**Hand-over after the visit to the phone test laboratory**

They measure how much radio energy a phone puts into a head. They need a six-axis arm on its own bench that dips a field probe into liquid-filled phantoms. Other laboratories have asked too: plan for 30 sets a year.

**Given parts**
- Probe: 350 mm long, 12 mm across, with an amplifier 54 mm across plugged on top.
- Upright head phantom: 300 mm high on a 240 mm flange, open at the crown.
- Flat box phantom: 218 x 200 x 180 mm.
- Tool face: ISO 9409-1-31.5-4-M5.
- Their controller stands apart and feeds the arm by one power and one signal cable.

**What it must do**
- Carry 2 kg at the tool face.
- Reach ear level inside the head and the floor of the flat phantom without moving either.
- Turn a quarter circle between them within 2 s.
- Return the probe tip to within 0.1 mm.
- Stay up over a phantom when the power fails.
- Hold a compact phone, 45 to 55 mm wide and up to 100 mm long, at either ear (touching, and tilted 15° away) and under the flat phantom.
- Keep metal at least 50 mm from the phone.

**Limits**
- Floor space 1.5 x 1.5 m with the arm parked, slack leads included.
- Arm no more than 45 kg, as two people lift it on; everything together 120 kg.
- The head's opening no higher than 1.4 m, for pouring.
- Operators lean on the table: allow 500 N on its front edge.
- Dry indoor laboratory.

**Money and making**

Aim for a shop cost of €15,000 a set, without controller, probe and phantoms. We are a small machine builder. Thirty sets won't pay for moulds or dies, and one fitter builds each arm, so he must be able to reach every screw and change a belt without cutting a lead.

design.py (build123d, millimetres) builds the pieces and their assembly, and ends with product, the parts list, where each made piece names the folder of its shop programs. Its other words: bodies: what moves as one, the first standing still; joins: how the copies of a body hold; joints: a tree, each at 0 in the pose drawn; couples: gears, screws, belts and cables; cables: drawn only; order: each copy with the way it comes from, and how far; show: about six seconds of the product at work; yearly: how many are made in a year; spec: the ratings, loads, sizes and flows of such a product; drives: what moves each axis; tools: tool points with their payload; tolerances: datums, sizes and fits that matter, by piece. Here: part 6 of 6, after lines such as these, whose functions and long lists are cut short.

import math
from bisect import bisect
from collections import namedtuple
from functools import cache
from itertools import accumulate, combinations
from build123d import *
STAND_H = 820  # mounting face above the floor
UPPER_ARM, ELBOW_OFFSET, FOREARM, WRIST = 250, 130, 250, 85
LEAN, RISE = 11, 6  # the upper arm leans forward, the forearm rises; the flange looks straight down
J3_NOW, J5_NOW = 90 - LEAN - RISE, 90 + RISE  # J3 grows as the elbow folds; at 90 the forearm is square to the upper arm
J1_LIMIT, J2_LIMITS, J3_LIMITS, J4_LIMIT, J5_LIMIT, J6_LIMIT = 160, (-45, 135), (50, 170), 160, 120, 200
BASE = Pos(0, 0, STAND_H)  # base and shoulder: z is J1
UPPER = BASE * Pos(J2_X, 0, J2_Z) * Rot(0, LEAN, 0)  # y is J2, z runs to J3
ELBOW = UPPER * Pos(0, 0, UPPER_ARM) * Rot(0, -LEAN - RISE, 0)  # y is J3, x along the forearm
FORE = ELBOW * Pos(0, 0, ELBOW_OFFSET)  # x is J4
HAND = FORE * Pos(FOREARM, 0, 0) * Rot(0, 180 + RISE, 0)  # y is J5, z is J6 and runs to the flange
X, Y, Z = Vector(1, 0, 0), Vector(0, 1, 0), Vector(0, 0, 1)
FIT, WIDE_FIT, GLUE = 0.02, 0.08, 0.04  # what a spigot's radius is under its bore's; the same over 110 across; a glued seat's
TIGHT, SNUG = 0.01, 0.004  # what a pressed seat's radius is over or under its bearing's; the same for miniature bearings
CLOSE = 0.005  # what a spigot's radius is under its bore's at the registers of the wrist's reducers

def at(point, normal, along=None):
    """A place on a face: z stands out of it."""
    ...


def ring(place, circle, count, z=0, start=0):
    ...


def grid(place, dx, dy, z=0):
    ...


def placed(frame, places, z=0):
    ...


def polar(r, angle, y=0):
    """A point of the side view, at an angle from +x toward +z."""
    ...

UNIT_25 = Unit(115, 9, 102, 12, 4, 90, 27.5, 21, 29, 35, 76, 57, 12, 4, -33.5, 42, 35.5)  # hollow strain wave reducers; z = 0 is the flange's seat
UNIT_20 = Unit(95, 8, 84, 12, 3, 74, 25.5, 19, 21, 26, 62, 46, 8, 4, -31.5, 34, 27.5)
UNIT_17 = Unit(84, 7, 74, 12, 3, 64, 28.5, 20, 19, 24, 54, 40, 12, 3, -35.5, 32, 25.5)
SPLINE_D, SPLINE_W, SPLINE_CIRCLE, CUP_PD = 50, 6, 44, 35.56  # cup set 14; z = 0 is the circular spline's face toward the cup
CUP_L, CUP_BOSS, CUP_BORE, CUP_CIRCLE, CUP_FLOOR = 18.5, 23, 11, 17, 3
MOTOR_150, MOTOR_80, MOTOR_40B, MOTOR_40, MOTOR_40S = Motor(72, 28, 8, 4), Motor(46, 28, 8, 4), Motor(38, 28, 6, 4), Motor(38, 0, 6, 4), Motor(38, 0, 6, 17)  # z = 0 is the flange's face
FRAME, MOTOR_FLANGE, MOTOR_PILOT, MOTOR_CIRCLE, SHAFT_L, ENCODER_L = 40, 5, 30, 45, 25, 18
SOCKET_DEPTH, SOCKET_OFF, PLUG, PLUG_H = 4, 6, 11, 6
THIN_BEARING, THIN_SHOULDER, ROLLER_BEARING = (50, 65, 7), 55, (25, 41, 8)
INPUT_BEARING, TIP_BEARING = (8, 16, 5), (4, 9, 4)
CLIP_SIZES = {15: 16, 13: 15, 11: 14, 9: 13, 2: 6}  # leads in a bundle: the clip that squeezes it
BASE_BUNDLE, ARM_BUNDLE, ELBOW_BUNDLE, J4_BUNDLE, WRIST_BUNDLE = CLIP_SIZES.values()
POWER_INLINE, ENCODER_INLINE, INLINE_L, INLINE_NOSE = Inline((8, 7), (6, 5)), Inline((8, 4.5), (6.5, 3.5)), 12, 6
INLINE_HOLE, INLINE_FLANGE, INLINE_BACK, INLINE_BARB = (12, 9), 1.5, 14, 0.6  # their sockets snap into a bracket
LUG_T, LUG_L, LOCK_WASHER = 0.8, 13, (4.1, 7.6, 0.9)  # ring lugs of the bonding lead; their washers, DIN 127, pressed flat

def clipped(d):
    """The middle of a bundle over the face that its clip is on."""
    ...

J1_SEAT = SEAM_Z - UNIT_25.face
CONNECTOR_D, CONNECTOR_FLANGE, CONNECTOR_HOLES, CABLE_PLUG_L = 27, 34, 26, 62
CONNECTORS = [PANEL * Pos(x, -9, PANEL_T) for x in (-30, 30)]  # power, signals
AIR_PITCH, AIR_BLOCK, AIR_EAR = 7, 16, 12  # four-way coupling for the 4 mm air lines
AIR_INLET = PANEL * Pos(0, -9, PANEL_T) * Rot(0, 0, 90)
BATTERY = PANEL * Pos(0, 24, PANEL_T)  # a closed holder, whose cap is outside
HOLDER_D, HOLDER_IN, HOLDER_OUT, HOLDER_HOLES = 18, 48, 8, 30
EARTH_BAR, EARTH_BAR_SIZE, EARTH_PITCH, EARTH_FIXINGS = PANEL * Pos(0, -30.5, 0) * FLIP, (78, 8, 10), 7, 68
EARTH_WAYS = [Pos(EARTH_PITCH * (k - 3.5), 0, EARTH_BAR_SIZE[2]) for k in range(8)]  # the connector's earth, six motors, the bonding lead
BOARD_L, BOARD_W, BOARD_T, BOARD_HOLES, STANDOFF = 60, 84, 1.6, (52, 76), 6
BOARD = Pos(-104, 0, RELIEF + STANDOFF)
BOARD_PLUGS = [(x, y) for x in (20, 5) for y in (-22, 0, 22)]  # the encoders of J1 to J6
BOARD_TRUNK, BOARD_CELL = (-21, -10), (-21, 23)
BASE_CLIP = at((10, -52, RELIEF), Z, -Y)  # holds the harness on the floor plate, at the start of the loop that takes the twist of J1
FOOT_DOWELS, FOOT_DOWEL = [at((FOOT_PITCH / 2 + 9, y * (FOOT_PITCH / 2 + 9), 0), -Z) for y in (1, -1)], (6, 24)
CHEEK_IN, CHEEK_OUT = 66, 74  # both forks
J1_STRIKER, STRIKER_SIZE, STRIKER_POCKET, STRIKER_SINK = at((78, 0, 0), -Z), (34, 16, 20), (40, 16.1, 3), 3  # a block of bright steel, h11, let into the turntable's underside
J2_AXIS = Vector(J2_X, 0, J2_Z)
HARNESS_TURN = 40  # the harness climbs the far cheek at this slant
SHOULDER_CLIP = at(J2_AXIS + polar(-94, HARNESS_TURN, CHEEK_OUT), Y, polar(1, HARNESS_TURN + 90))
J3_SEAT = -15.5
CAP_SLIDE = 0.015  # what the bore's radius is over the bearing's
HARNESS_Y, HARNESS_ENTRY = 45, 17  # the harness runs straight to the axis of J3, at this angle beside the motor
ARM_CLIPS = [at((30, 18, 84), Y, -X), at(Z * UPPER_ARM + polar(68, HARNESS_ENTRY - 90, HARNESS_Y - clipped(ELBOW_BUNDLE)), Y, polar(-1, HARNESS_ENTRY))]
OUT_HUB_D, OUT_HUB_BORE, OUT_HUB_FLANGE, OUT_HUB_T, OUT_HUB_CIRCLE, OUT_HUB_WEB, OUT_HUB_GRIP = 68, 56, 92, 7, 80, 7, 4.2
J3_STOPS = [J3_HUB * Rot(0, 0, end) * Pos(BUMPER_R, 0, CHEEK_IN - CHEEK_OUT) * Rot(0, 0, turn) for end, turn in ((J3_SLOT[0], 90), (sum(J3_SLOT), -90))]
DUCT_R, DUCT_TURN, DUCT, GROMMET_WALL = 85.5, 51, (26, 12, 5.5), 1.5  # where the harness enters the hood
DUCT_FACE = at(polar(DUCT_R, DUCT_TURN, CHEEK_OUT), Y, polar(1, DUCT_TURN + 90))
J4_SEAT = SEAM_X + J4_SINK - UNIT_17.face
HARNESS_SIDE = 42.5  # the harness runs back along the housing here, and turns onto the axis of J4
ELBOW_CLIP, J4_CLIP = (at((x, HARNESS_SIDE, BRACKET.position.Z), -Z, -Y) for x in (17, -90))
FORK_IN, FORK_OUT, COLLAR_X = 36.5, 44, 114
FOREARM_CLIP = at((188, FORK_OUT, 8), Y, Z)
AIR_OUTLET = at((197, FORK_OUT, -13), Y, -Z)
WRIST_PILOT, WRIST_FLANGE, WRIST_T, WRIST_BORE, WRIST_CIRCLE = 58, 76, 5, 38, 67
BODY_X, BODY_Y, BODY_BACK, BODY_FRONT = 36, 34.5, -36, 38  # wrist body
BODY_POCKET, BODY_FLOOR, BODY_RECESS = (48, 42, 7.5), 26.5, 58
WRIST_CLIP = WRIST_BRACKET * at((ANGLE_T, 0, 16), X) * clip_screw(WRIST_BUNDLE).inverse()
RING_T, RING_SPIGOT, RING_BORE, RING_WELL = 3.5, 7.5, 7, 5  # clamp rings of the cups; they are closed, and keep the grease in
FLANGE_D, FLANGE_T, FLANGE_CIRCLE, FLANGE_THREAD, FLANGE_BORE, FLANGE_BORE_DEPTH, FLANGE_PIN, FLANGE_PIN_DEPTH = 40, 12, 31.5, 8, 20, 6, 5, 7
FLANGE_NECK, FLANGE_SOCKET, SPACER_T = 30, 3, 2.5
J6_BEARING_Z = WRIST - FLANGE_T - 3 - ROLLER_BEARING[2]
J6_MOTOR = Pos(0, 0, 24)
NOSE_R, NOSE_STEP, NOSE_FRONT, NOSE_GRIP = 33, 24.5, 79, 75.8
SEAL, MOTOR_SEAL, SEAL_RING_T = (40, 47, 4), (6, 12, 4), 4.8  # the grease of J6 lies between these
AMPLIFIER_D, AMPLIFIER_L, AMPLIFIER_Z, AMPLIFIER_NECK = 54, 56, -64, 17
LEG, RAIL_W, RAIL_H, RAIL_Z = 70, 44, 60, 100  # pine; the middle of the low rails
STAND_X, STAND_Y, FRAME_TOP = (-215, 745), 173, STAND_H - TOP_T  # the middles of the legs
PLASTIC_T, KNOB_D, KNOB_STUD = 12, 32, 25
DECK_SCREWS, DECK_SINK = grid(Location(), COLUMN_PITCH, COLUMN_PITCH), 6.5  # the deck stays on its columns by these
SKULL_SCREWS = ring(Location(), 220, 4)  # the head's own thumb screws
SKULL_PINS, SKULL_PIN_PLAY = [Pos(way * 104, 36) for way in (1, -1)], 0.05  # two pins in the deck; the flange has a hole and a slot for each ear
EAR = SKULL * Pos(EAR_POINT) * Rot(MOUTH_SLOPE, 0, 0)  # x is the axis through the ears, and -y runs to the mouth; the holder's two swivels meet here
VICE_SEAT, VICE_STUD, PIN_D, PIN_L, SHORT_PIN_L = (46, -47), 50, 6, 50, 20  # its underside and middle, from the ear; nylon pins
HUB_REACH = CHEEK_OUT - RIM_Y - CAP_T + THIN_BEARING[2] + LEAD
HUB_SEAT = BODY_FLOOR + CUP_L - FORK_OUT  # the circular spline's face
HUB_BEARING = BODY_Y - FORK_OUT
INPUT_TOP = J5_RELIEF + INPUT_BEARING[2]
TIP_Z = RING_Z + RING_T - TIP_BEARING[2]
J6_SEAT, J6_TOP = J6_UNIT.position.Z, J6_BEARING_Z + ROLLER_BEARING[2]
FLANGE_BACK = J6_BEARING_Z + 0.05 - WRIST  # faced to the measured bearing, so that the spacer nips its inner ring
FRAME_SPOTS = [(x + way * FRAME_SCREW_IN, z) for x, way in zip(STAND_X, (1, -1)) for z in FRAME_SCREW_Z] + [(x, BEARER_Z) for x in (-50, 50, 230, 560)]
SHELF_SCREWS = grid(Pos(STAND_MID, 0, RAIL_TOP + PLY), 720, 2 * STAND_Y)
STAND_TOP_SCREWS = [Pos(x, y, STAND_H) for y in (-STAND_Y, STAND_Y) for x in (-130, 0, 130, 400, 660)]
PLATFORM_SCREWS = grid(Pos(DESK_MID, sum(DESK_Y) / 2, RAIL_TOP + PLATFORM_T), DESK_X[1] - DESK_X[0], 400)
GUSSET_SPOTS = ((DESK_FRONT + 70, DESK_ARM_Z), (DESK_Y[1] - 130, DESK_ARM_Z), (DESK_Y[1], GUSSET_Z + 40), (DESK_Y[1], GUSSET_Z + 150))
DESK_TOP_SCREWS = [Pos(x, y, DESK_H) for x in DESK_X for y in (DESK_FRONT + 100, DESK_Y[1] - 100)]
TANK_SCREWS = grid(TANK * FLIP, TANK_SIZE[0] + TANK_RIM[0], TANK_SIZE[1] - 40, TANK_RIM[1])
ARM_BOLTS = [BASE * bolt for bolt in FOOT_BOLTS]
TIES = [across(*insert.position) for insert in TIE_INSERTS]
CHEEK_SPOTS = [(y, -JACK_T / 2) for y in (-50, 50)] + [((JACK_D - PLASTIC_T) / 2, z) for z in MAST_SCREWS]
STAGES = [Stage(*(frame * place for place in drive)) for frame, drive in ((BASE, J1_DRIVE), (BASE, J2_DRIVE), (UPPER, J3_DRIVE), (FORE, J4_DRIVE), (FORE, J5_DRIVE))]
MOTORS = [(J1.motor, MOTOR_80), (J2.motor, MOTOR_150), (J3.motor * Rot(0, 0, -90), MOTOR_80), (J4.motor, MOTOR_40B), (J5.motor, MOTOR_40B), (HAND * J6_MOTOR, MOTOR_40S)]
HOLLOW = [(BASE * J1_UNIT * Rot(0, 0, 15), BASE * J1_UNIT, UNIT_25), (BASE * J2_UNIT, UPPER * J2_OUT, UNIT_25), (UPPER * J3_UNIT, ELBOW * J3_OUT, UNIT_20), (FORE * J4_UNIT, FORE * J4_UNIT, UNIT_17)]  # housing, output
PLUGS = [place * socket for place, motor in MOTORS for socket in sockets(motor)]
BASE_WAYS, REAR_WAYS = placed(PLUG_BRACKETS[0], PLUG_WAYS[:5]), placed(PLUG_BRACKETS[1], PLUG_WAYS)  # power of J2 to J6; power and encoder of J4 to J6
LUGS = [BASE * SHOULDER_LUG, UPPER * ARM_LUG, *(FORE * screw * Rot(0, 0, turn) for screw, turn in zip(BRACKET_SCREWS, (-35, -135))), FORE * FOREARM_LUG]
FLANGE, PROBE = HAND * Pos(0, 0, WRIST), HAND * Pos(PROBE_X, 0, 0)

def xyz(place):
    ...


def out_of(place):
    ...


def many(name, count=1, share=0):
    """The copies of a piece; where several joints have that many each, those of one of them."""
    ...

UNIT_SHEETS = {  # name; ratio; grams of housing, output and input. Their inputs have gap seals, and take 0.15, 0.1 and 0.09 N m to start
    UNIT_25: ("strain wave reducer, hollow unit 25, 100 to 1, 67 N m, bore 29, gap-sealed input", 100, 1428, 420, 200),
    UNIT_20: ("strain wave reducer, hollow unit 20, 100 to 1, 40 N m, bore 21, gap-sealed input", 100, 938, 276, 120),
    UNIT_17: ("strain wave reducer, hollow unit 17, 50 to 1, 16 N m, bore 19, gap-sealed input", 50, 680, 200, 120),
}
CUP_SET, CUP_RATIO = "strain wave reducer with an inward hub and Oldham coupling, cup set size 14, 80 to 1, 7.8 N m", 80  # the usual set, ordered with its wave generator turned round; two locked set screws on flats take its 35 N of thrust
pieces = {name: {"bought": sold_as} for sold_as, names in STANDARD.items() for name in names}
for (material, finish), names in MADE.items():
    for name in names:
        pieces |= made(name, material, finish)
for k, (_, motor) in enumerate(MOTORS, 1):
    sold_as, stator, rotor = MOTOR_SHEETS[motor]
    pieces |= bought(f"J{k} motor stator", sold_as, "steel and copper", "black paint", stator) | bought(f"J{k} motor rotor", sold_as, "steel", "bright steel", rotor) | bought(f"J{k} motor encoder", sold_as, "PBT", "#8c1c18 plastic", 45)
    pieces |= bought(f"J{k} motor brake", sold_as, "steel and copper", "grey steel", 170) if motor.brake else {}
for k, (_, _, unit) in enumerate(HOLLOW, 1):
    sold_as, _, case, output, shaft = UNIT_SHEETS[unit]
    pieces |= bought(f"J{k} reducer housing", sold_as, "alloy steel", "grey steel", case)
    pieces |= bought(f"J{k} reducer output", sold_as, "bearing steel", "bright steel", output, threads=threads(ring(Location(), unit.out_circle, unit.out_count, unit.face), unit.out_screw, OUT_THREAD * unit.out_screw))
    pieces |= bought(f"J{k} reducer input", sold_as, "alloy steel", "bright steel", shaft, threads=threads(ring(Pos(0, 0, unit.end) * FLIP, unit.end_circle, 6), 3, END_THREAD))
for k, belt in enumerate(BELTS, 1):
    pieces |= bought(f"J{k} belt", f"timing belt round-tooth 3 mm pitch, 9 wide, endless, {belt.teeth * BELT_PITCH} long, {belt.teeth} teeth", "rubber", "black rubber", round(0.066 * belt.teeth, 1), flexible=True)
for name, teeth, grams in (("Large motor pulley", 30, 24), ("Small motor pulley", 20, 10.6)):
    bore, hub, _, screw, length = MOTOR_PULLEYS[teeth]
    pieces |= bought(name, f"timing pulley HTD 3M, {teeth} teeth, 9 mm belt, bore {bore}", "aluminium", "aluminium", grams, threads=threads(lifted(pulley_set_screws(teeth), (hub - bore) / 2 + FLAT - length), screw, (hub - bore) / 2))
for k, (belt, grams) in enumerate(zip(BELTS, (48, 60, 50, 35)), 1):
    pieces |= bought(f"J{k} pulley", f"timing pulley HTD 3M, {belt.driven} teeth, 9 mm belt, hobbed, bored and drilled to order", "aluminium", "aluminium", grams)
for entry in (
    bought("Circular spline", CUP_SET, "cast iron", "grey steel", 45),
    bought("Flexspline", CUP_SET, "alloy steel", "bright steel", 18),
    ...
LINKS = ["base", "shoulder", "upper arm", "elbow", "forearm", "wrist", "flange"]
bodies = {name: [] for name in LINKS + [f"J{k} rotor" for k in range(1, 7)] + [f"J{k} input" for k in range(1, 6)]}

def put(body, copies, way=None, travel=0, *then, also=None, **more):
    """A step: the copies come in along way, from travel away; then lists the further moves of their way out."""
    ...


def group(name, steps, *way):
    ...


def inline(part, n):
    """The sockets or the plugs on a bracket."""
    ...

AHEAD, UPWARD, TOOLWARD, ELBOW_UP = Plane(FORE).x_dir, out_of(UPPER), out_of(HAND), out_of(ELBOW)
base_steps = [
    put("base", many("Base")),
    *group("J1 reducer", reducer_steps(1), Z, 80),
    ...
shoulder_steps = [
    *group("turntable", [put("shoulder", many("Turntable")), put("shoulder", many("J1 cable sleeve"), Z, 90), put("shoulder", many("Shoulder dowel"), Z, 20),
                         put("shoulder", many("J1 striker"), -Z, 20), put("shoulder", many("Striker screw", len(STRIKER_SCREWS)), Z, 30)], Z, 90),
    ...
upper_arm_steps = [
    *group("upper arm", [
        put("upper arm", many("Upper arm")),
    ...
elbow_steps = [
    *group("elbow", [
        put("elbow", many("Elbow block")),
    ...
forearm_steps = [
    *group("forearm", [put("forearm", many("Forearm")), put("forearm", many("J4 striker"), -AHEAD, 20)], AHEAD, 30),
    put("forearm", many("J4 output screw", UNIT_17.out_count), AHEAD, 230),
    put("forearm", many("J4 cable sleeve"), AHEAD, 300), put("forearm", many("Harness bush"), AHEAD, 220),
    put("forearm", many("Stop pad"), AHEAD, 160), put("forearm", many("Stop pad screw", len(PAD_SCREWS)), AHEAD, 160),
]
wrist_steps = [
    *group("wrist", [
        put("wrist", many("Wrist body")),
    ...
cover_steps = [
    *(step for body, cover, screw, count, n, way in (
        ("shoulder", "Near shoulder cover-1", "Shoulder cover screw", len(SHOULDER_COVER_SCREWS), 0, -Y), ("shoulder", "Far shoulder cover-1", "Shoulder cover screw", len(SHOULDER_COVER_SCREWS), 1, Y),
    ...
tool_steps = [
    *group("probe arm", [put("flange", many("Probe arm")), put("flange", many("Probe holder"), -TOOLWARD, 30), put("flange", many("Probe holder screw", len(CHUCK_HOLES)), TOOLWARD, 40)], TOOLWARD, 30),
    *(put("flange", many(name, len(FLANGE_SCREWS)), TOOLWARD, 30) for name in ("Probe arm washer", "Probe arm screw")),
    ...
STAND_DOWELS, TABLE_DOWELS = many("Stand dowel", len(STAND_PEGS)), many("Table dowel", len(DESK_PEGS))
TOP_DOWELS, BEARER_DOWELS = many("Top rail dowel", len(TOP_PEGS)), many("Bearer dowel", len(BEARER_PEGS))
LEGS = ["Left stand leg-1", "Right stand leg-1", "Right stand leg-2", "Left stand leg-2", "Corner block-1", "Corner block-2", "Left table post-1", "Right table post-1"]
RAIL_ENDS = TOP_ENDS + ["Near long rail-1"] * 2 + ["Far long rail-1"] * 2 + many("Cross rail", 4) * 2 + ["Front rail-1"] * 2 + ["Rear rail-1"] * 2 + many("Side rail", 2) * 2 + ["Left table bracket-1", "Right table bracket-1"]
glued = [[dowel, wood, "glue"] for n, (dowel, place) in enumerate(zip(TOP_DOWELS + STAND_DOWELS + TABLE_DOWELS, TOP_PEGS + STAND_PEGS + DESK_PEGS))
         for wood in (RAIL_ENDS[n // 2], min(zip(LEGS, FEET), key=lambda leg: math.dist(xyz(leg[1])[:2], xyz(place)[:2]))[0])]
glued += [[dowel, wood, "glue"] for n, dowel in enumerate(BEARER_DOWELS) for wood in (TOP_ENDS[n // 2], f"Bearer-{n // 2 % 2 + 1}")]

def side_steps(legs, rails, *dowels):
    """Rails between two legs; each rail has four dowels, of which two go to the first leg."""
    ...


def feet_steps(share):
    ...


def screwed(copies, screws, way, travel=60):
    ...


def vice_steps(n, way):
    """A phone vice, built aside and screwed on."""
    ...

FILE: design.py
stand_steps = [
    *side_steps(LEGS[:2], ["Near long rail-1", "Near top rail-1"], STAND_DOWELS[:4], TOP_DOWELS[:4]),
    *(put("base", copies, Y, 30) for copies in (STAND_DOWELS[8:16] + BEARER_DOWELS[:4], many("Cross rail", 4) + many("Bearer", 2), STAND_DOWELS[16:] + BEARER_DOWELS[4:])),
    *group("far side", side_steps(LEGS[2:4], ["Far long rail-1", "Far top rail-1"], STAND_DOWELS[4:8], TOP_DOWELS[4:]), Y, 30),
    *feet_steps(0),
    put("base", many("Shelf"), -Y, 450), put("base", many("Shelf screw", len(SHELF_SCREWS)), Z, 60),
    *(step for n, (frame, way) in enumerate((("Near side frame-1", -Y), ("Far side frame-1", Y))) for step in screwed([frame], many("Side frame screw", len(FRAME_SPOTS), n), way)),
    *screwed(many("Stand top"), many("Stand top screw", len(STAND_TOP_SCREWS)), Z),
    put("base", many("Base dowel", len(FOOT_DOWELS)), Z, 30),
    put("base", many("Phantom column", 4), Z, 20), put("base", many("Column screw", 4), -Z, 200, -Y * 400),
    *group("phone holder", [
        put("base", many("Phantom deck")), put("base", many("Phantom pin", len(SKULL_PINS)), Z, 20), put("base", many("Holder upright"), Z, 20), put("base", many("Upright screw", 2), -Z, 30),
        put("base", many("Phone cradle"), Y, 20), put("base", many("Clamping knob", 2), -Y, 30),
        *group("swivel", [
            put("base", many("Swivel plate")), put("base", many("Tilt sector"), -X, 20), put("base", ["Holder screw-2", "Holder screw-3"], X, 30), *vice_steps(0, -out_of(EAR)),
            put("base", many("Swivel arm"), X, 130), put("base", ["Guide pin-1"], -Y, 20), put("base", ["Holder screw-1"], X, 30)], Y, 20, Z * 120),
        put("base", ["Clamping knob-3"], -Y, 30)], Z, 20),
    put("base", many("Deck screw", len(DECK_SCREWS)), Z, 30),
    put("base", many("Head phantom"), Z, SHORT_PIN_L - PLASTIC_T + 1, -X * 130, Z * 250),
    *(put("base", many("Phantom screw", 1, n), Z, 20, place.position * 2) for n, place in enumerate(SKULL_SCREWS)),
    put("base", many("Spring clamp"), X, 30),
]
table_steps = group("front table", [
    *side_steps(LEGS[6:], many("Rear rail"), TABLE_DOWELS[4:8]),
    put("base", TABLE_DOWELS[12:], -Y, 30), put("base", many("Side rail", 2) + RAIL_ENDS[-2:], -Y, 30), put("base", TABLE_DOWELS[8:12], -Y, 30),
    put("base", many("Barrel nut", 2), X, 50), *screwed(many("Post bolt washer", 2), many("Post bolt", 2), Y, 140),
    *group("table front", side_steps(LEGS[4:6], many("Front rail"), TABLE_DOWELS[:4]), -Y, 30),
    *feet_steps(1), put("base", many("Tie insert", len(TIES)), Y, 40),
    put("base", many("Platform"), -Y, 700), put("base", many("Platform screw", len(PLATFORM_SCREWS)), Z, 60),
    *(step for n, (gusset, way) in enumerate((("Left gusset-1", -X), ("Right gusset-1", X))) for step in screwed([gusset], many("Gusset screw", len(GUSSET_SPOTS), n), way)),
    *(step for n, way in enumerate((-Y, Y)) for step in screwed(many("Apron", 1, n), many("Apron screw", 4, n), way)),
    *screwed(many("Table top"), many("Table top screw", len(DESK_TOP_SCREWS)), Z),
    *screwed(many("Flat phantom"), many("Flat phantom screw", len(TANK_SCREWS)), -Z, 200),
    *group("fixture", [
        put("base", many("Fixture foot")), put("base", ["Guide pin-2"], Z, 20), put("base", ["Guide pin-3", "Guide pin-4"], -Z, 20),
        *group("slide", [put("base", many("Fixture slide")), put("base", many("Lab jack"), Z, 20), *screwed(many("Fixture washer", 4), many("Fixture screw", 4), -Z)], Z, 20),
        put("base", many("Slide knob"), Z, 50), put("base", many("Fixture upright"), Z, 20),
        *(step for n, way in enumerate((-X, X)) for step in screwed(many("Fixture cheek", 1, n), many("Cheek screw", len(CHEEK_SPOTS), n), way)),
        *screwed(many("Fixture disc"), many("Disc screw"), -Y),
        *group("boom", [put("base", many("Device holder")), put("base", many("Holder boom"), -Y, 20), put("base", ["Holder screw-4", "Holder screw-5"], Y, 30), *vice_steps(1, X)], -Y, 60),
        put("base", ["Clamping knob-4", "Clamping knob-5"], -Y, 30)], Z, 12, -Y * 650),
], -Y, 100)
order = [
    *stand_steps,
    *group("arm", base_steps + shoulder_steps + upper_arm_steps + elbow_steps + forearm_steps + wrist_steps + cover_steps, Z, 450),
    *(put("base", many("Base bolt", 2, n), Z, 145, way * 200) for n, way in enumerate((Y, -Y))),
    *(put("base", many(name, len(ARM_BOLTS)), -Z, 40) for name in ("Base bolt washer", "Base bolt spring", "Base nut washer", "Base bolt nut")),
    put("base", ["Power cable plug-1", "Signal cable plug-1"], -X, 20),
    *tool_steps, *table_steps,
    put("base", many("Low tie", 2), -Z, 60, Y * 600), put("base", many("High tie"), X, 80),
    *(put("base", copies, Y, 225, -Z * drop, Y * 400) for copies, drop in ((many("Tie washer", 2), 60), (many("Low tie bolt", 2), 60), (["Tie washer-3"], 300), (many("High tie bolt"), 300))),
]

# At J1 to J4 the rated torque is no more than (motor torque x belt ratio - the reducer's starting torque) x its ratio x 0.8: 29, 70, 30 and 8.6 N m.
AXES = [  # place, way, range from the drawn pose, degrees a second, rated and peak N m
    (BASE, Z, (-J1_LIMIT, J1_LIMIT), 150, 29, 88),
    (UPPER, Y, (J2_LIMITS[0] - LEAN, J2_LIMITS[1] - LEAN), 150, 66, 157),
    (ELBOW, Y, (J3_LIMITS[0] - J3_NOW, J3_LIMITS[1] - J3_NOW), 180, 24, 73),
    (FORE, AHEAD, (-J4_LIMIT, J4_LIMIT), 240, 8.5, 26),
    (HAND, Y, (-J5_LIMIT - J5_NOW, J5_LIMIT - J5_NOW), 180, 7.8, 23),
    (HAND, TOOLWARD, (-J6_LIMIT, J6_LIMIT), 330, 6.5, 19),  # the bare flange has all this range; with the wrist bent far, the controller keeps the offset probe off the forearm
]
# The slides and swivels of the phone holder and the lower fixture, and the levelling feet, are set by hand and locked by their knobs and screws; they are drawn fixed, and the phantoms without their liquid
joints, couples, drives = [], [], []
for k, (place, way, limits, speed, rated, peak) in enumerate(AXES, 1):
    link, joint, rotor, shaft = LINKS[k - 1], f"J{k}", f"J{k} rotor", f"J{k} input" if k < 6 else "J6 rotor"
    hinge = lambda name, moves, where: {"name": name, "type": "hinge", "on": link, "moves": moves, "at": xyz(where), "axis": xyz(way)}
    joints += [hinge(joint, LINKS[k], place) | {"range": list(limits)}, hinge(rotor, rotor, MOTORS[k - 1][0])]
    meshing, ratio = ([f"J{k} reducer input-1", f"J{k} reducer output-1"], UNIT_SHEETS[HOLLOW[k - 1][2]][1]) if k < 5 else ([f"Wave generator-{k - 4}", f"Flexspline-{k - 4}"], CUP_RATIO)
    couples.append({"follows": shaft, "drive": joint, "ratio": -ratio, "between": meshing, "unit": True})
    if k < 6:
        joints.append(hinge(shaft, shaft, STAGES[k - 1].belt))
        couples.append({"follows": rotor, "drive": shaft, "between": [f"Large motor pulley-{k}" if k < 4 else f"Small motor pulley-{k - 3}", f"J{k} pulley-1"], "belt": f"J{k} belt-1"})
    drives.append({"joint": joint, "by": [f"J{k} motor stator-1", f"J{k} motor rotor-1"], "rated": rated, "peak": peak, "speed": speed, "brake": bool(MOTORS[k - 1][1].brake)})

joins = [[a, b, "press"] for a, b in (
    ("Shoulder dowel-1", "Turntable-1"), ("Bearing cap dowel-1", "Upper arm-1"), ("Bearing cap dowel-2", "Upper arm-1"), ("J4 striker-1", "Forearm-1"), ("Tool dowel-1", "Tool flange-1"), ("Base dowel-1", "Stand top-1"), ("Base dowel-2", "Stand top-1"),
    ("Lip seal-1", "Seal cap-1"), ("Seal ring-1", "Wrist body-1"), ("Motor seal-1", "Seal ring-1"), ("Duct grommet-1", "Elbow block-1"), ("Harness bush-1", "J4 cable sleeve-1"),
    ("Thin bearing inner ring-1", "Idle hub-1"), ("Thin bearing inner ring-2", "Idle hub-2"), ("Thin bearing outer ring-3", "Wrist body-1"),
    ("Input bearing outer ring-1", "Input cover-1"), ("Input bearing inner ring-1", "Pulley shaft-1"), ("Tip bearing outer ring-1", "Clamp ring-1"),
    *((pin, "Phantom deck-1") for pin in many("Phantom pin", len(SKULL_PINS))),
    ("Guide pin-1", "Swivel arm-1"), *((pin, "Fixture foot-1") for pin in many("Guide pin", 4)[1:]), *((pin, f"Phone jaw-{n + 1}") for n in (0, 1) for pin in many("Jaw pin", 2, n)),
    ("Clip insert-1", "Rear cover-1"),  # melted in with a hot tip
    ("Probe amplifier-1", "Probe-1"),  # plugged on, and locked by its connector
    ("Power cable plug-1", "Power connector-1"), ("Signal cable plug-1", "Signal connector-1"), ("Cell cap-1", "Cell holder-1"),  # pushed on, and locked by a turn of the bayonet
    *(pair for n in (0, 1) for pair in zip(inline("plug", n), inline("socket", n))),
    *((f"{plug}-{k}", f"J{k} motor {part}-1") for k, (_, motor) in enumerate(MOTORS, 1) for plug, part in (("Motor plug", "brake" if motor.brake else "stator"), ("Encoder plug", "encoder"))))]  # plugged in by hand, and latched
joins += [["J1 cable sleeve-1", "Turntable-1", "glue"], ["J4 cable sleeve-1", "Forearm-1", "glue"], ["J1 stop pad-1", "Base-1", "glue"], ["J4 stop pad-1", "J4 stop block-1", "glue"], *([rubber, "Elbow block-1", "glue"] for rubber in many("J3 stop pad", len(J3_STOPS)))]
joins += [[socket, f"Plug bracket-{n + 1}", "snap"] for n in (0, 1) for socket in inline("socket", n)]
joins += [["Spring clamp-1", "Phantom deck-1", "clamp"], ["Fixture foot-1", "Platform-1", "rests"], *glued]


def lead(d, finish, corners, radius=None):
    """A cable through its corners (body, point, and a bend radius if it has its own), with straight runs and round bends."""
    points = [Vector(corner[1]) for corner in corners]
    ways = [(b - a).normalized() for a, b in zip(points, points[1:])]
    wants = [0, *((corner[2] if corner[2:] else radius or 4.5 * d) * math.tan(math.radians(a.get_angle(b)) / 2) for corner, a, b in zip(corners[1:], ways, ways[1:])), 0]
    room = [min(1, (b - a).length / max(p + q, 1e-6)) for a, b, p, q in zip(points, points[1:], wants, wants[1:])]
    through = [(corners[0][0], points[0], ways[0])]
    for k in range(1, len(points) - 1):
        cut = wants[k] * min(room[k - 1], room[k])
        through += [(corners[k][0], points[k] - ways[k - 1] * cut, ways[k - 1]), (corners[k][0], points[k] + ways[k] * cut, ways[k])]
    through.append((corners[-1][0], points[-1], ways[-1]))
    kept = [spot for spot, last in zip(through, [None, *through]) if not last or (spot[1] - last[1]).length > 1]
    return {"d": d, "finish": finish, "through": [[body, xyz(point), xyz(way)] for body, point, way in kept]}


def on(body, frame, *points):
    return [(body, (frame * Pos(point)).position) for point in points]


POWER_D, ENCODER_D, BOND_D, AIR_D = 4, 3, 2.4, 4  # torsion leads: 6 x 0.25 mm2 for 300 V; screened, 5 x 0.08 mm2; 1 mm2
BLACK, GREY, GREEN, BLUE = "black rubber", "grey rubber", "#7ca828 plastic", "#3c78c8 plastic"
LEADS = [(AIR_D, BLUE)] * 4 + [(BOND_D, GREEN)] + [(POWER_D, BLACK), (ENCODER_D, GREY)] * 5  # those that run farthest come first
BOND, J6_LEADS, J5_LEADS, J4_LEADS, J3_LEADS, J2_LEADS = 4, *((n, n + 1) for n in range(5, len(LEADS), 2))
LEAD_SPOTS = [(2, 2), (-2, 2), (-2, -2), (2, -2), (9.2, -1.6), (6, 2), (-6, 1.5), (6, -2), (9.5, 1.4), (-6, -2), (-9.4, 0), (0, 6), (4, 6), (0, -6), (-4, -6)]  # where the harness lies flat


@cache
def packed(count):
    """Where each of so many leads lies when their clip has squeezed them together."""
    spots, radii = [complex(*spot) for spot in LEAD_SPOTS[:count]], [d / 2 for d, _ in LEADS]
    for _ in range(200):
        for a, b in combinations(range(count), 2):
            apart = spots[b] - spots[a]
            push = apart * max(0, (radii[a] + radii[b]) / abs(apart) - 1) / 2
            spots[a], spots[b] = spots[a] - push, spots[b] + push
        spots = [spot * min(1, (CLIP_SIZES[count] / 2 - r) / abs(spot)) for spot, r in zip(spots, radii)]
    return [(spot.real, spot.imag) for spot in spots]


def stretch(count, corners):
    """Corners of the harness that so many leads pass."""
    return [(*corner, count) for corner in corners]


def bundled(corners, n):
    """The corners of lead n beside those of a harness that sets out along x."""
    points = [point for _, point, _ in corners]
    ways = [(b - a).normalized() for a, b in zip(points, points[1:])]
    side, own = Y, []
    for k, (body, point, count) in enumerate(corner for corner in corners if n < corner[2]):
        before, after = ways[max(k - 1, 0)], ways[min(k, len(ways) - 1)]
        mitre = (before + after).normalized()
        wide, (u, v) = (Plane(ELBOW * DUCT_FACE).x_dir, LEAD_SPOTS[n]) if k in HARNESS_FLAT else (side, packed(count)[n])
        offset = wide * u + before.cross(wide).normalized() * v
        shift = offset - before * (offset.dot(mitre) / before.dot(mitre))
        own.append((body, point + shift, DUCT_BENDS.get(k, HARNESS_BEND) - shift.dot((after - before).normalized()) * before.dot(mitre)) if 0 < k < len(ways) and n < corners[k + 1][2] else (body, point + shift))
        side -= mitre * (2 * side.dot(mitre))
    return own


def run(n, *corners):
    d, finish = LEADS[n]
    return lead(d, finish, corners, 3.3 * d)


HARNESS_BEND = 21
BAY_TURN = COLLAR_X + 14  # where the leads spread in the forearm
HARNESS = [  # from the base to the plugs under the rear cover; it crosses J1 to J3 along their axes, and is gripped on each side of each
    *stretch(15, on("base", BASE * BASE_CLIP, *((0, y, clipped(BASE_BUNDLE)) for y in (-27, 56))) + on("base", BASE, (66, 0, 22), (0, 0, 22))
             + on("shoulder", BASE, (0, 0, 212), (-8, 50, 230), *(J2_AXIS + polar(-r, HARNESS_TURN, CHEEK_OUT + clipped(BASE_BUNDLE)) for r in (136, 72)))),
    *stretch(13, on("shoulder", BASE, *(J2_AXIS + polar(-r, HARNESS_TURN, 90) for r in (50, 0))) + on("upper arm", UPPER, *((x, 18 + clipped(ARM_BUNDLE), z) for x, z in ((0, 0), (30, 50), (30, 111))))),
    *stretch(11, on("upper arm", UPPER, Z * UPPER_ARM + polar(105, HARNESS_ENTRY - 90, HARNESS_Y), (0, HARNESS_Y, UPPER_ARM))
             + on("elbow", ELBOW, (0, 87, 0), polar(DUCT_R, DUCT_TURN, 87), polar(DUCT_R, DUCT_TURN, HARNESS_SIDE)) + on("elbow", FORE, (63, HARNESS_SIDE, 0), (2, HARNESS_SIDE, 0))),
]
HARNESS_FLAT, DUCT_BENDS = (15, 16, 17), {16: 14.5, 17: 17}  # its corners over the elbow's cheek, where it lies flat; the radii on each side of the duct
J4_LOOP = stretch(9, on("elbow", FORE * J4_CLIP, *((0, y, clipped(J4_BUNDLE)) for y in (-15, 62))) + on("elbow", FORE, (J4_CLIP.position.X - 62, 0, 0)) + on("forearm", FORE, (BAY_TURN, 0, 0)))
TRUNK, LOOP = ([bundled(corners, n) for n in range(len(LEADS))] for corners in (HARNESS, J4_LOOP))
COIL_RADII, COIL_TURNS, COIL_Y = (36, 23), range(210, 1081, 30), (55, 62)  # the service coil of J5 under the far forearm cover, drawn near its widest
DROP_X, DROP_Y, BOW_X, BOW_Y = STAND_X[0] - LEG / 2 - 14, 110, 40, (270, 360)  # the probe's lead hangs past the stand's end, and lies behind it in a bow that pays out as the arm swings
POWER_PINS = ring(BASE * CONNECTORS[0], 14, 6, -14)
BOARD_SOCKETS = [BASE * BOARD * Pos(*spot, BOARD_T + 7) for spot in BOARD_PLUGS]
EARTH_ENDS = placed(BASE * EARTH_BAR, EARTH_WAYS)
PLUG_TOP, PLUG_SIDE = (0, 0, PLUG_H), PLUG / 2


def to_socket(body, way, straight=9):
    return on(body, way, (0, 0, -INLINE_BACK - straight), (0, 0, -INLINE_BACK))


def from_plug(body, way, straight=9):
    return on(body, way, (0, 0, INLINE_FLANGE + INLINE_L), (0, 0, INLINE_FLANGE + INLINE_L + straight))


def joining(n, x):
    """Lead n from where it joins the harness in the base."""
    (body, point), *rest = TRUNK[n]
    return [(body, Vector(x, point.Y, point.Z)), *rest]


def turned_back(aside):
    """From the shoulder's clip back through the hand hole."""
    return on("shoulder", BASE * SHOULDER_CLIP, (-aside, 22, 12), (-aside, -36, 12))


def coiled(beside, above):
    """From the forearm's clip to the wrist's; J5 winds the coil between them like a clock spring."""
    high, steps = clipped(WRIST_BUNDLE), len(COIL_TURNS) - 1
    between = lambda ends, k: ends[0] + (ends[1] - ends[0]) * k / steps
    *coil, eye = [X * FOREARM + polar(between(COIL_RADII, k), turn, between(COIL_Y, k) + above) for k, turn in enumerate(COIL_TURNS)]
    drop = (WRIST_CLIP * Pos(0, 0, high - beside)).position
    return [*on("forearm", FORE * FOREARM_CLIP, (beside, BAY_TURN - FOREARM_CLIP.position.X, high), (beside, 16, high)), *((*corner, COIL_RADII[0]) for corner in on("forearm", FORE, *coil)),
            *on("forearm", FORE, eye + Vector(2, 0, 11), eye + Vector(-16, 0, 21)), *on("wrist", HAND, (drop.X, eye.Y, drop.Z))]


def at_lug(n, straight=10):
    return on(("shoulder", "upper arm", "elbow", "elbow", "forearm")[n], LUGS[n], (LUG_L + straight, 0, 2.2), (LUG_L, 0, 2.2))


BRANCHES = [  # the way of each lead from the harness to its plug, from J2 to J6
    turned_back(27) + on("shoulder", PLUGS[2], (0, 0, 26), PLUG_TOP),
    turned_back(23) + on("shoulder", PLUGS[3], (0, 0, 20), PLUG_TOP),
    on("upper arm", PLUGS[4], (-PLUG_SIDE, 0, 3)),
    on("upper arm", PLUGS[5], (-22, 0, 3), (-PLUG_SIDE, 0, 3)),
    on("elbow", PLUGS[6], (0, 48, 3), (0, PLUG_SIDE, 3)),
    on("elbow", PLUGS[7], (0, 21, 3), (0, PLUG_SIDE, 3)),
    on("forearm", FORE, (BAY_TURN, 8, -23)) + on("forearm", PLUGS[8], (PLUG_SIDE, 0, 3)),
    on("forearm", FORE, (BAY_TURN, 29, -24)) + on("forearm", PLUGS[9], (PLUG_SIDE, 0, 3)),
    coiled(1, 0) + on("wrist", PLUGS[10], (-1, 1, PLUG_H)),
    coiled(-1.5, 3.6) + on("wrist", HAND, (5, 35, -1.5), (5, 23.3, -10), (SOCKET_OFF, 23.3, -36.3)) + on("wrist", PLUGS[11], (0, -PLUG_SIDE, 4.3)),
]

# Supply rails, all from the controller: six servo stages, 200 V three-phase, 1.2 A rated and 3.5 A peak at J2, 2 A peak or less at the others; 24 V 1.5 A for the brakes; 5 V 0.6 A for the encoders.
# The controller fuses each rail; its two-channel stop circuit cuts the servo stages and the 24 V, so that the brakes close.
# Power connector: one lead to each motor, J1 to J6 (U, V, W, and the brake pair at J1, J2, J3 and J5: 26 poles; the brake of J4 shares the pair of J5), and one earth pole.
# Earth: that pole, the six leads' earth cores and the bonding lead each have a way of the earth bar. The bonding lead runs on from lug to lug, on bare metal at shoulder, upper arm, elbow and forearm; the J6 motor earths the wrist.
# Signal connector: a flat cable to the battery board; from there one lead to each encoder (5 V, 3.6 V backup, return, serial pair) and its input in the controller.
# Screens: each runs from its encoder's plug to the sixth pole of its plug on the board, which earths it through a plated mounting hole, its brass standoff and the floor plate.
# The harness parts in the base (in-line plugs for the power of J2 to J6, the board's plugs for the encoders) and under the rear cover (in-line plugs for J4 to J6, and a second lug).
# Each lead comes with its plugs on, and is threaded toward the base with its slim plug first; the air lines go in last, and pull out of their push-in couplings.
# Backup: the lithium cell, 3.6 V 0.2 mA, through a diode and a resistor on the board. It is changed yearly from outside, through the holder's cap, while the controller feeds the encoders; no plate comes off.
# The probe's amplifier has its own battery, and answers over the optical lead. Four spare air lines, for other tools, run from the inlet to a coupling under the far forearm cover.
cables = [
    lead(POWER_D, BLACK, on("base", POWER_PINS[3], (0, 0, 0), (0, 0, -60)) + on("base", PLUGS[0], (0, 0, 30), PLUG_TOP)),
    lead(ENCODER_D, GREY, on("base", BOARD_SOCKETS[0], (0, 0, 0), (0, 0, 34)) + on("base", BASE, (-100, 40, 36)) + on("base", PLUGS[1], (0, 0, 30), PLUG_TOP)),
]
for k, ((power, encoder), pin, way) in enumerate(zip((J2_LEADS, J3_LEADS, J4_LEADS, J5_LEADS, J6_LEADS), (2, 1, 4, 0, 5), BASE_WAYS)):
    bow = on("base", Pos(POWER_PINS[pin].position), (0, 0, 0), (15 + 3 * k, 0, 0), (15 + 3 * k, 0, 32), (62 - 2 * k, 0, 32))  # slack, so that the floor plate can be lowered
    cables.append(run(power, *bow, *to_socket("base", way, 16 + 2 * k)))
    outer = 18 if k % 2 == 0 else 13.5
    starts = [from_plug("base", way, outer) + joining(power, -17), on("base", BOARD_SOCKETS[k + 1], (0, 0, 0), (0, 0, 14 + 2 * k)) + joining(encoder, -45)]
    for side_by_side, (n, start) in enumerate(zip((power, encoder), starts)):
        branch = BRANCHES[2 * k + side_by_side]
        if k < 2:
            cables.append(run(n, *start, *branch))
        else:
            rear = REAR_WAYS[2 * (k - 2) + side_by_side]
            onward = from_plug("elbow", rear, 18 - 6 * side_by_side) if n in J4_LEADS else from_plug("elbow", rear) + LOOP[n]
            cables += [run(n, *start, *to_socket("elbow", rear)), run(n, *onward, *branch)]
for n, (inlet, outlet) in enumerate(zip(grid(BASE * AIR_INLET, AIR_PITCH, AIR_PITCH, -AIR_BLOCK), grid(FORE * AIR_OUTLET * at((0, AIR_BLOCK / 2, AIR_BLOCK / 2), Y), AIR_PITCH, AIR_PITCH))):
    beside_plugs = on("elbow", FORE, *((x, 52 + LEAD_SPOTS[n][0], LEAD_SPOTS[n][1]) for x in (-18, -56)))
    bend = (FORE.inverse() * Pos(LOOP[n][-1][1])).position
    ends = on("forearm", FORE, (bend.X, (FORE.inverse() * outlet).position.Y, -4 - 4.2 * n)) + on("forearm", outlet, (0, 0, 14), (0, 0, -6))
    cables.append(run(n, *on("base", inlet, (0, 0, 6), (0, 0, -20)), *joining(n, -60), *beside_plugs, *LOOP[n], *ends))

cables += [
    run(BOND, *on("base", EARTH_ENDS[7], (0, 0, -4), (0, 0, 30)), *joining(BOND, -50)[:8], *at_lug(0, 11)),
    run(BOND, *at_lug(0, 14)[::-1], *TRUNK[BOND][8:12], *on("upper arm", UPPER * ARM_CLIPS[0], (0, 23, clipped(ARM_BUNDLE))), *at_lug(1)),
    run(BOND, *at_lug(1, 8)[::-1], *TRUNK[BOND][12:], *on("elbow", FORE, (2, 8, 0)), *at_lug(2)),
    run(BOND, *at_lug(3)[::-1], *on("elbow", FORE, (-56, 55, 6)), *LOOP[BOND], *on("forearm", FORE, (BAY_TURN, 50, 20), (186, 50, 20)), *at_lug(4, 6)),
]
cables += [lead(BOND_D if n == 0 else 1.2, GREEN, on("base", pin, (0, 0, 0), (0, 0, -12)) + on("base", end, (0, 0, 11), (0, 0, -4)), 8)
           for n, (pin, end) in enumerate(zip([BASE * CONNECTORS[0] * Pos(0, 0, -14), *POWER_PINS], EARTH_ENDS[6::-1]))]
cables += [
    lead(1.2, "grey plastic", on("base", BASE * CONNECTORS[1], (0, 0, -14), (0, 0, -28)) + on("base", BASE * BOARD, (*BOARD_TRUNK, 24), (*BOARD_TRUNK, BOARD_T + 9))),
    lead(1.5, "red plastic", on("base", BASE * BATTERY, (0, 0, -HOLDER_IN), (0, 0, -HOLDER_IN - 9), (-14, -30, -HOLDER_IN - 9)) + on("base", BASE * BOARD, (*BOARD_CELL, 22), (*BOARD_CELL, BOARD_T + 7))),
    *(lead(12, BLACK, on("base", BASE * plug, (0, 0, CABLE_PLUG_L), (0, 0, 128)) + on("base", Location(), (-281, y, 6), (x, y + 300, 6))) for plug, x, y in zip(CONNECTORS, (-281, -330), (30, -30))),
    lead(3, "dark grey plastic", on("flange", PROBE, (AMPLIFIER_D / 2 + 14, 0, AMPLIFIER_Z + 16), (AMPLIFIER_D / 2 + 24, 0, AMPLIFIER_Z + 17)) + on("forearm", FORE, (300, 0, 58), (150, -6, 55))
         + on("elbow", FORE, (-20, -16, 51), (-130, -18, 47), (-168, -18, 35.5), (-181.4, -18, 16), (-181.4, -18, -30))
         + on("base", Location(), (-91, -18, 1263), (-199, 60, 937), (DROP_X, DROP_Y, STAND_H + 5), *((x, y, 1.5) for x, y in ((DROP_X, DROP_Y), (DROP_X, BOW_Y[0]), (BOW_X, BOW_Y[0]), (BOW_X, BOW_Y[1]), (DROP_X, BOW_Y[1])))), 40),
]

SCAN = [  # J1 to J6, seconds
    (0, -9.5, 32, 0, -22.5, 0, 0.7),  # down into the head
    (6.5, -19.5, 50.5, -16, -40, 12, 0.7),  # about the hole in the crown, toward the ear
    (-7.5, -9.5, 35, 13, -23.5, -12, 0.8),
    (0, 0, 0, 0, 0, 0, 0.7),
    (0, 0, -11, 0, 6, 0, 0.6),  # out of the head
    (-84, 1.5, 35, 0, -36.5, 35, 1.6),  # over to the front table
    (-84, 28, 56, 0, -84, 35, 1.1),  # down to the floor of the flat phantom
]
SEATS = {  # bearing seats and registers: a point on each, and its band on the size as drawn; after that, the zone that its axis keeps to
    "Base": [(UNIT_25.body / 2, 0, J1_SEAT - 5, "H7")],
    "Reducer carrier": [(UNIT_25.body / 2, 0, 0, "H7")],
    "Upper arm": [(UNIT_20.body / 2, J3_SEAT - 5, UPPER_ARM, "H7")],
    "Elbow block": [(J4_SEAT - 5, 0, ELBOW_OFFSET + UNIT_17.body / 2, "H7"), (OUT_HUB_D / 2, CHEEK_OUT - 4, 0, "H7")],
    "Output hub": [(-OUT_HUB_D / 2 + FIT, 0, -4, "h7")],
    "Idle hub": [(THIN_BEARING[0] / 2 + TIGHT, 0, 3 - HUB_REACH, "js6")],
    "Bearing cap": [(THIN_BEARING[1] / 2 + CAP_SLIDE, 0, 3, "H6")],
    "Forearm": [(FOREARM, 4 - FORK_OUT, WRIST_PILOT / 2, "H6"), (FOREARM, FORK_OUT - 4, WRIST_PILOT / 2, "H6", 0.02)],
    "Wrist hub": [(THIN_BEARING[0] / 2, 0, HUB_BEARING - 3, "h6"), (SPLINE_D / 2, 0, HUB_SEAT + 2, "H6", 0.03), (WRIST_PILOT / 2 - CLOSE, 0, -3, "js6", 0.02)],
    "Wrist body": [(THIN_BEARING[1] / 2 - TIGHT, 3 - BODY_Y, 0, "JS6"), (THIN_BEARING[1] / 2, BODY_Y - 3, 0, "H6"), (0, 2 - BODY_FLOOR, CUP_BORE / 2, "H6"),
                   (SPLINE_D / 2, 0, BODY_FRONT - 3, "H6"), (MOTOR_PILOT / 2, 0, J6_MOTOR.position.Z + 2, "H6", 0.02)],
    "Pulley shaft": [(INPUT_BEARING[0] / 2 + SNUG, 0, SPLINE_W + INPUT_TOP - 2, "js6"), (-MOTOR_40.shaft / 2, 0, SPLINE_W / 2, "h6", 0.02), (-TIP_BEARING[0] / 2, 0, TIP_Z + 2, "h6", 0.02)],
    "Input cover": [(SPLINE_D / 2, 0, -0.6, "H6"), (INPUT_BEARING[1] / 2 - SNUG, 0, INPUT_TOP - 2, "JS6", 0.02)],
    "Clamp ring": [(0, CUP_BORE / 2 - CLOSE, -3, "js6"), (TIP_BEARING[1] / 2 - SNUG, 0, RING_T - 2, "JS6", 0.03)],
    "Seal ring": [(MOTOR_PILOT / 2 + 2 * TIGHT, 0, -2, "js7"), (MOTOR_SEAL[1] / 2, 0, -2, "H8")],
    "Wrist nose": [(ROLLER_BEARING[1] / 2, 0, J6_BEARING_Z + 4, "H6"), (SPLINE_D / 2, 0, J6_SEAT - 1, "H6", 0.03)],
    "Tool flange": [(ROLLER_BEARING[0] / 2, 0, FLANGE_BACK + 4, "h6"), (0, CUP_BORE / 2, FLANGE_BACK + 1.5, "H6", 0.02),
                    (0, FLANGE_D / 2 - 0.01, -5, [-0.019, 0.02], 0.03), (0, FLANGE_BORE / 2, -3, "H7", 0.03), ((FLANGE_CIRCLE + FLANGE_PIN) / 2, 0, -3, "H7")],  # the last three are the 40 h8, 20 H7 and 5 H7 of ISO 9409-1
}
DATUMS = {  # a point on the face that the piece seats on, and one on the register that centres it
    "Forearm": [(FOREARM + WRIST_PILOT / 2 + 3, -FORK_OUT, 0), SEATS["Forearm"][0][:3]],
    "Wrist hub": [(WRIST_FLANGE / 2 - 3, 0, 0), SEATS["Wrist hub"][0][:3]],
    "Wrist body": [(NOSE_R - 3, 0, BODY_FRONT), SEATS["Wrist body"][3][:3]],
    "Pulley shaft": [(4.5, 0, SPLINE_W + INPUT_TOP), SEATS["Pulley shaft"][0][:3]],
    "Input cover": [(0, SPLINE_CIRCLE / 2, 0), SEATS["Input cover"][0][:3]],
    "Clamp ring": [(0, CUP_BOSS / 2, 0), SEATS["Clamp ring"][0][:3]],
    "Wrist nose": [(NOSE_R - 3, 0, BODY_FRONT), SEATS["Wrist nose"][0][:3]],
    "Tool flange": [(FLANGE_NECK / 2 - 1, 0, J6_TOP - WRIST), SEATS["Tool flange"][0][:3]],
}
tolerances = {name: {"general": "ISO 2768-mK", "features": [{"at": list(feature[:3]), **dict(zip(("size", "position"), feature[3:]))} for feature in features]} for name, features in SEATS.items()}
for name, points in DATUMS.items():
    tolerances[name]["datums"] = [list(point) for point in points]
tolerances["Turntable"] = {"general": "ISO 2768-mK", "features": [{"at": xyz(J1_STRIKER * Pos(0, way * STRIKER_POCKET[1] / 2, -STRIKER_SINK / 2)), "place": 0.05} for way in (1, -1)]}  # the flanks of the striker's pocket
product = {
    "name": "SAR test probe positioning arm, six axes, on its bench",
    "yearly": 30,
    "pieces": pieces,
    "bodies": bodies,
    "joins": joins,
    "joints": joints,
    "couples": couples,
    "drives": drives,
    "tools": [{"on": "Tool flange-1", "at": xyz(FLANGE), "payload_kg": 2}],
    "order": order,
    "show": [{"move": {f"J{k}": angle for k, angle in enumerate(pose, 1)}, "seconds": seconds} for *pose, seconds in SCAN],
    "cables": cables,
    "tolerances": tolerances,
    "spec": {"grams": 99000, "mates": [["Tool flange-1", "PCD 31.5"]]},  # the arm's 37 kg; tool, benches and fixtures are estimated at 62 kg
}
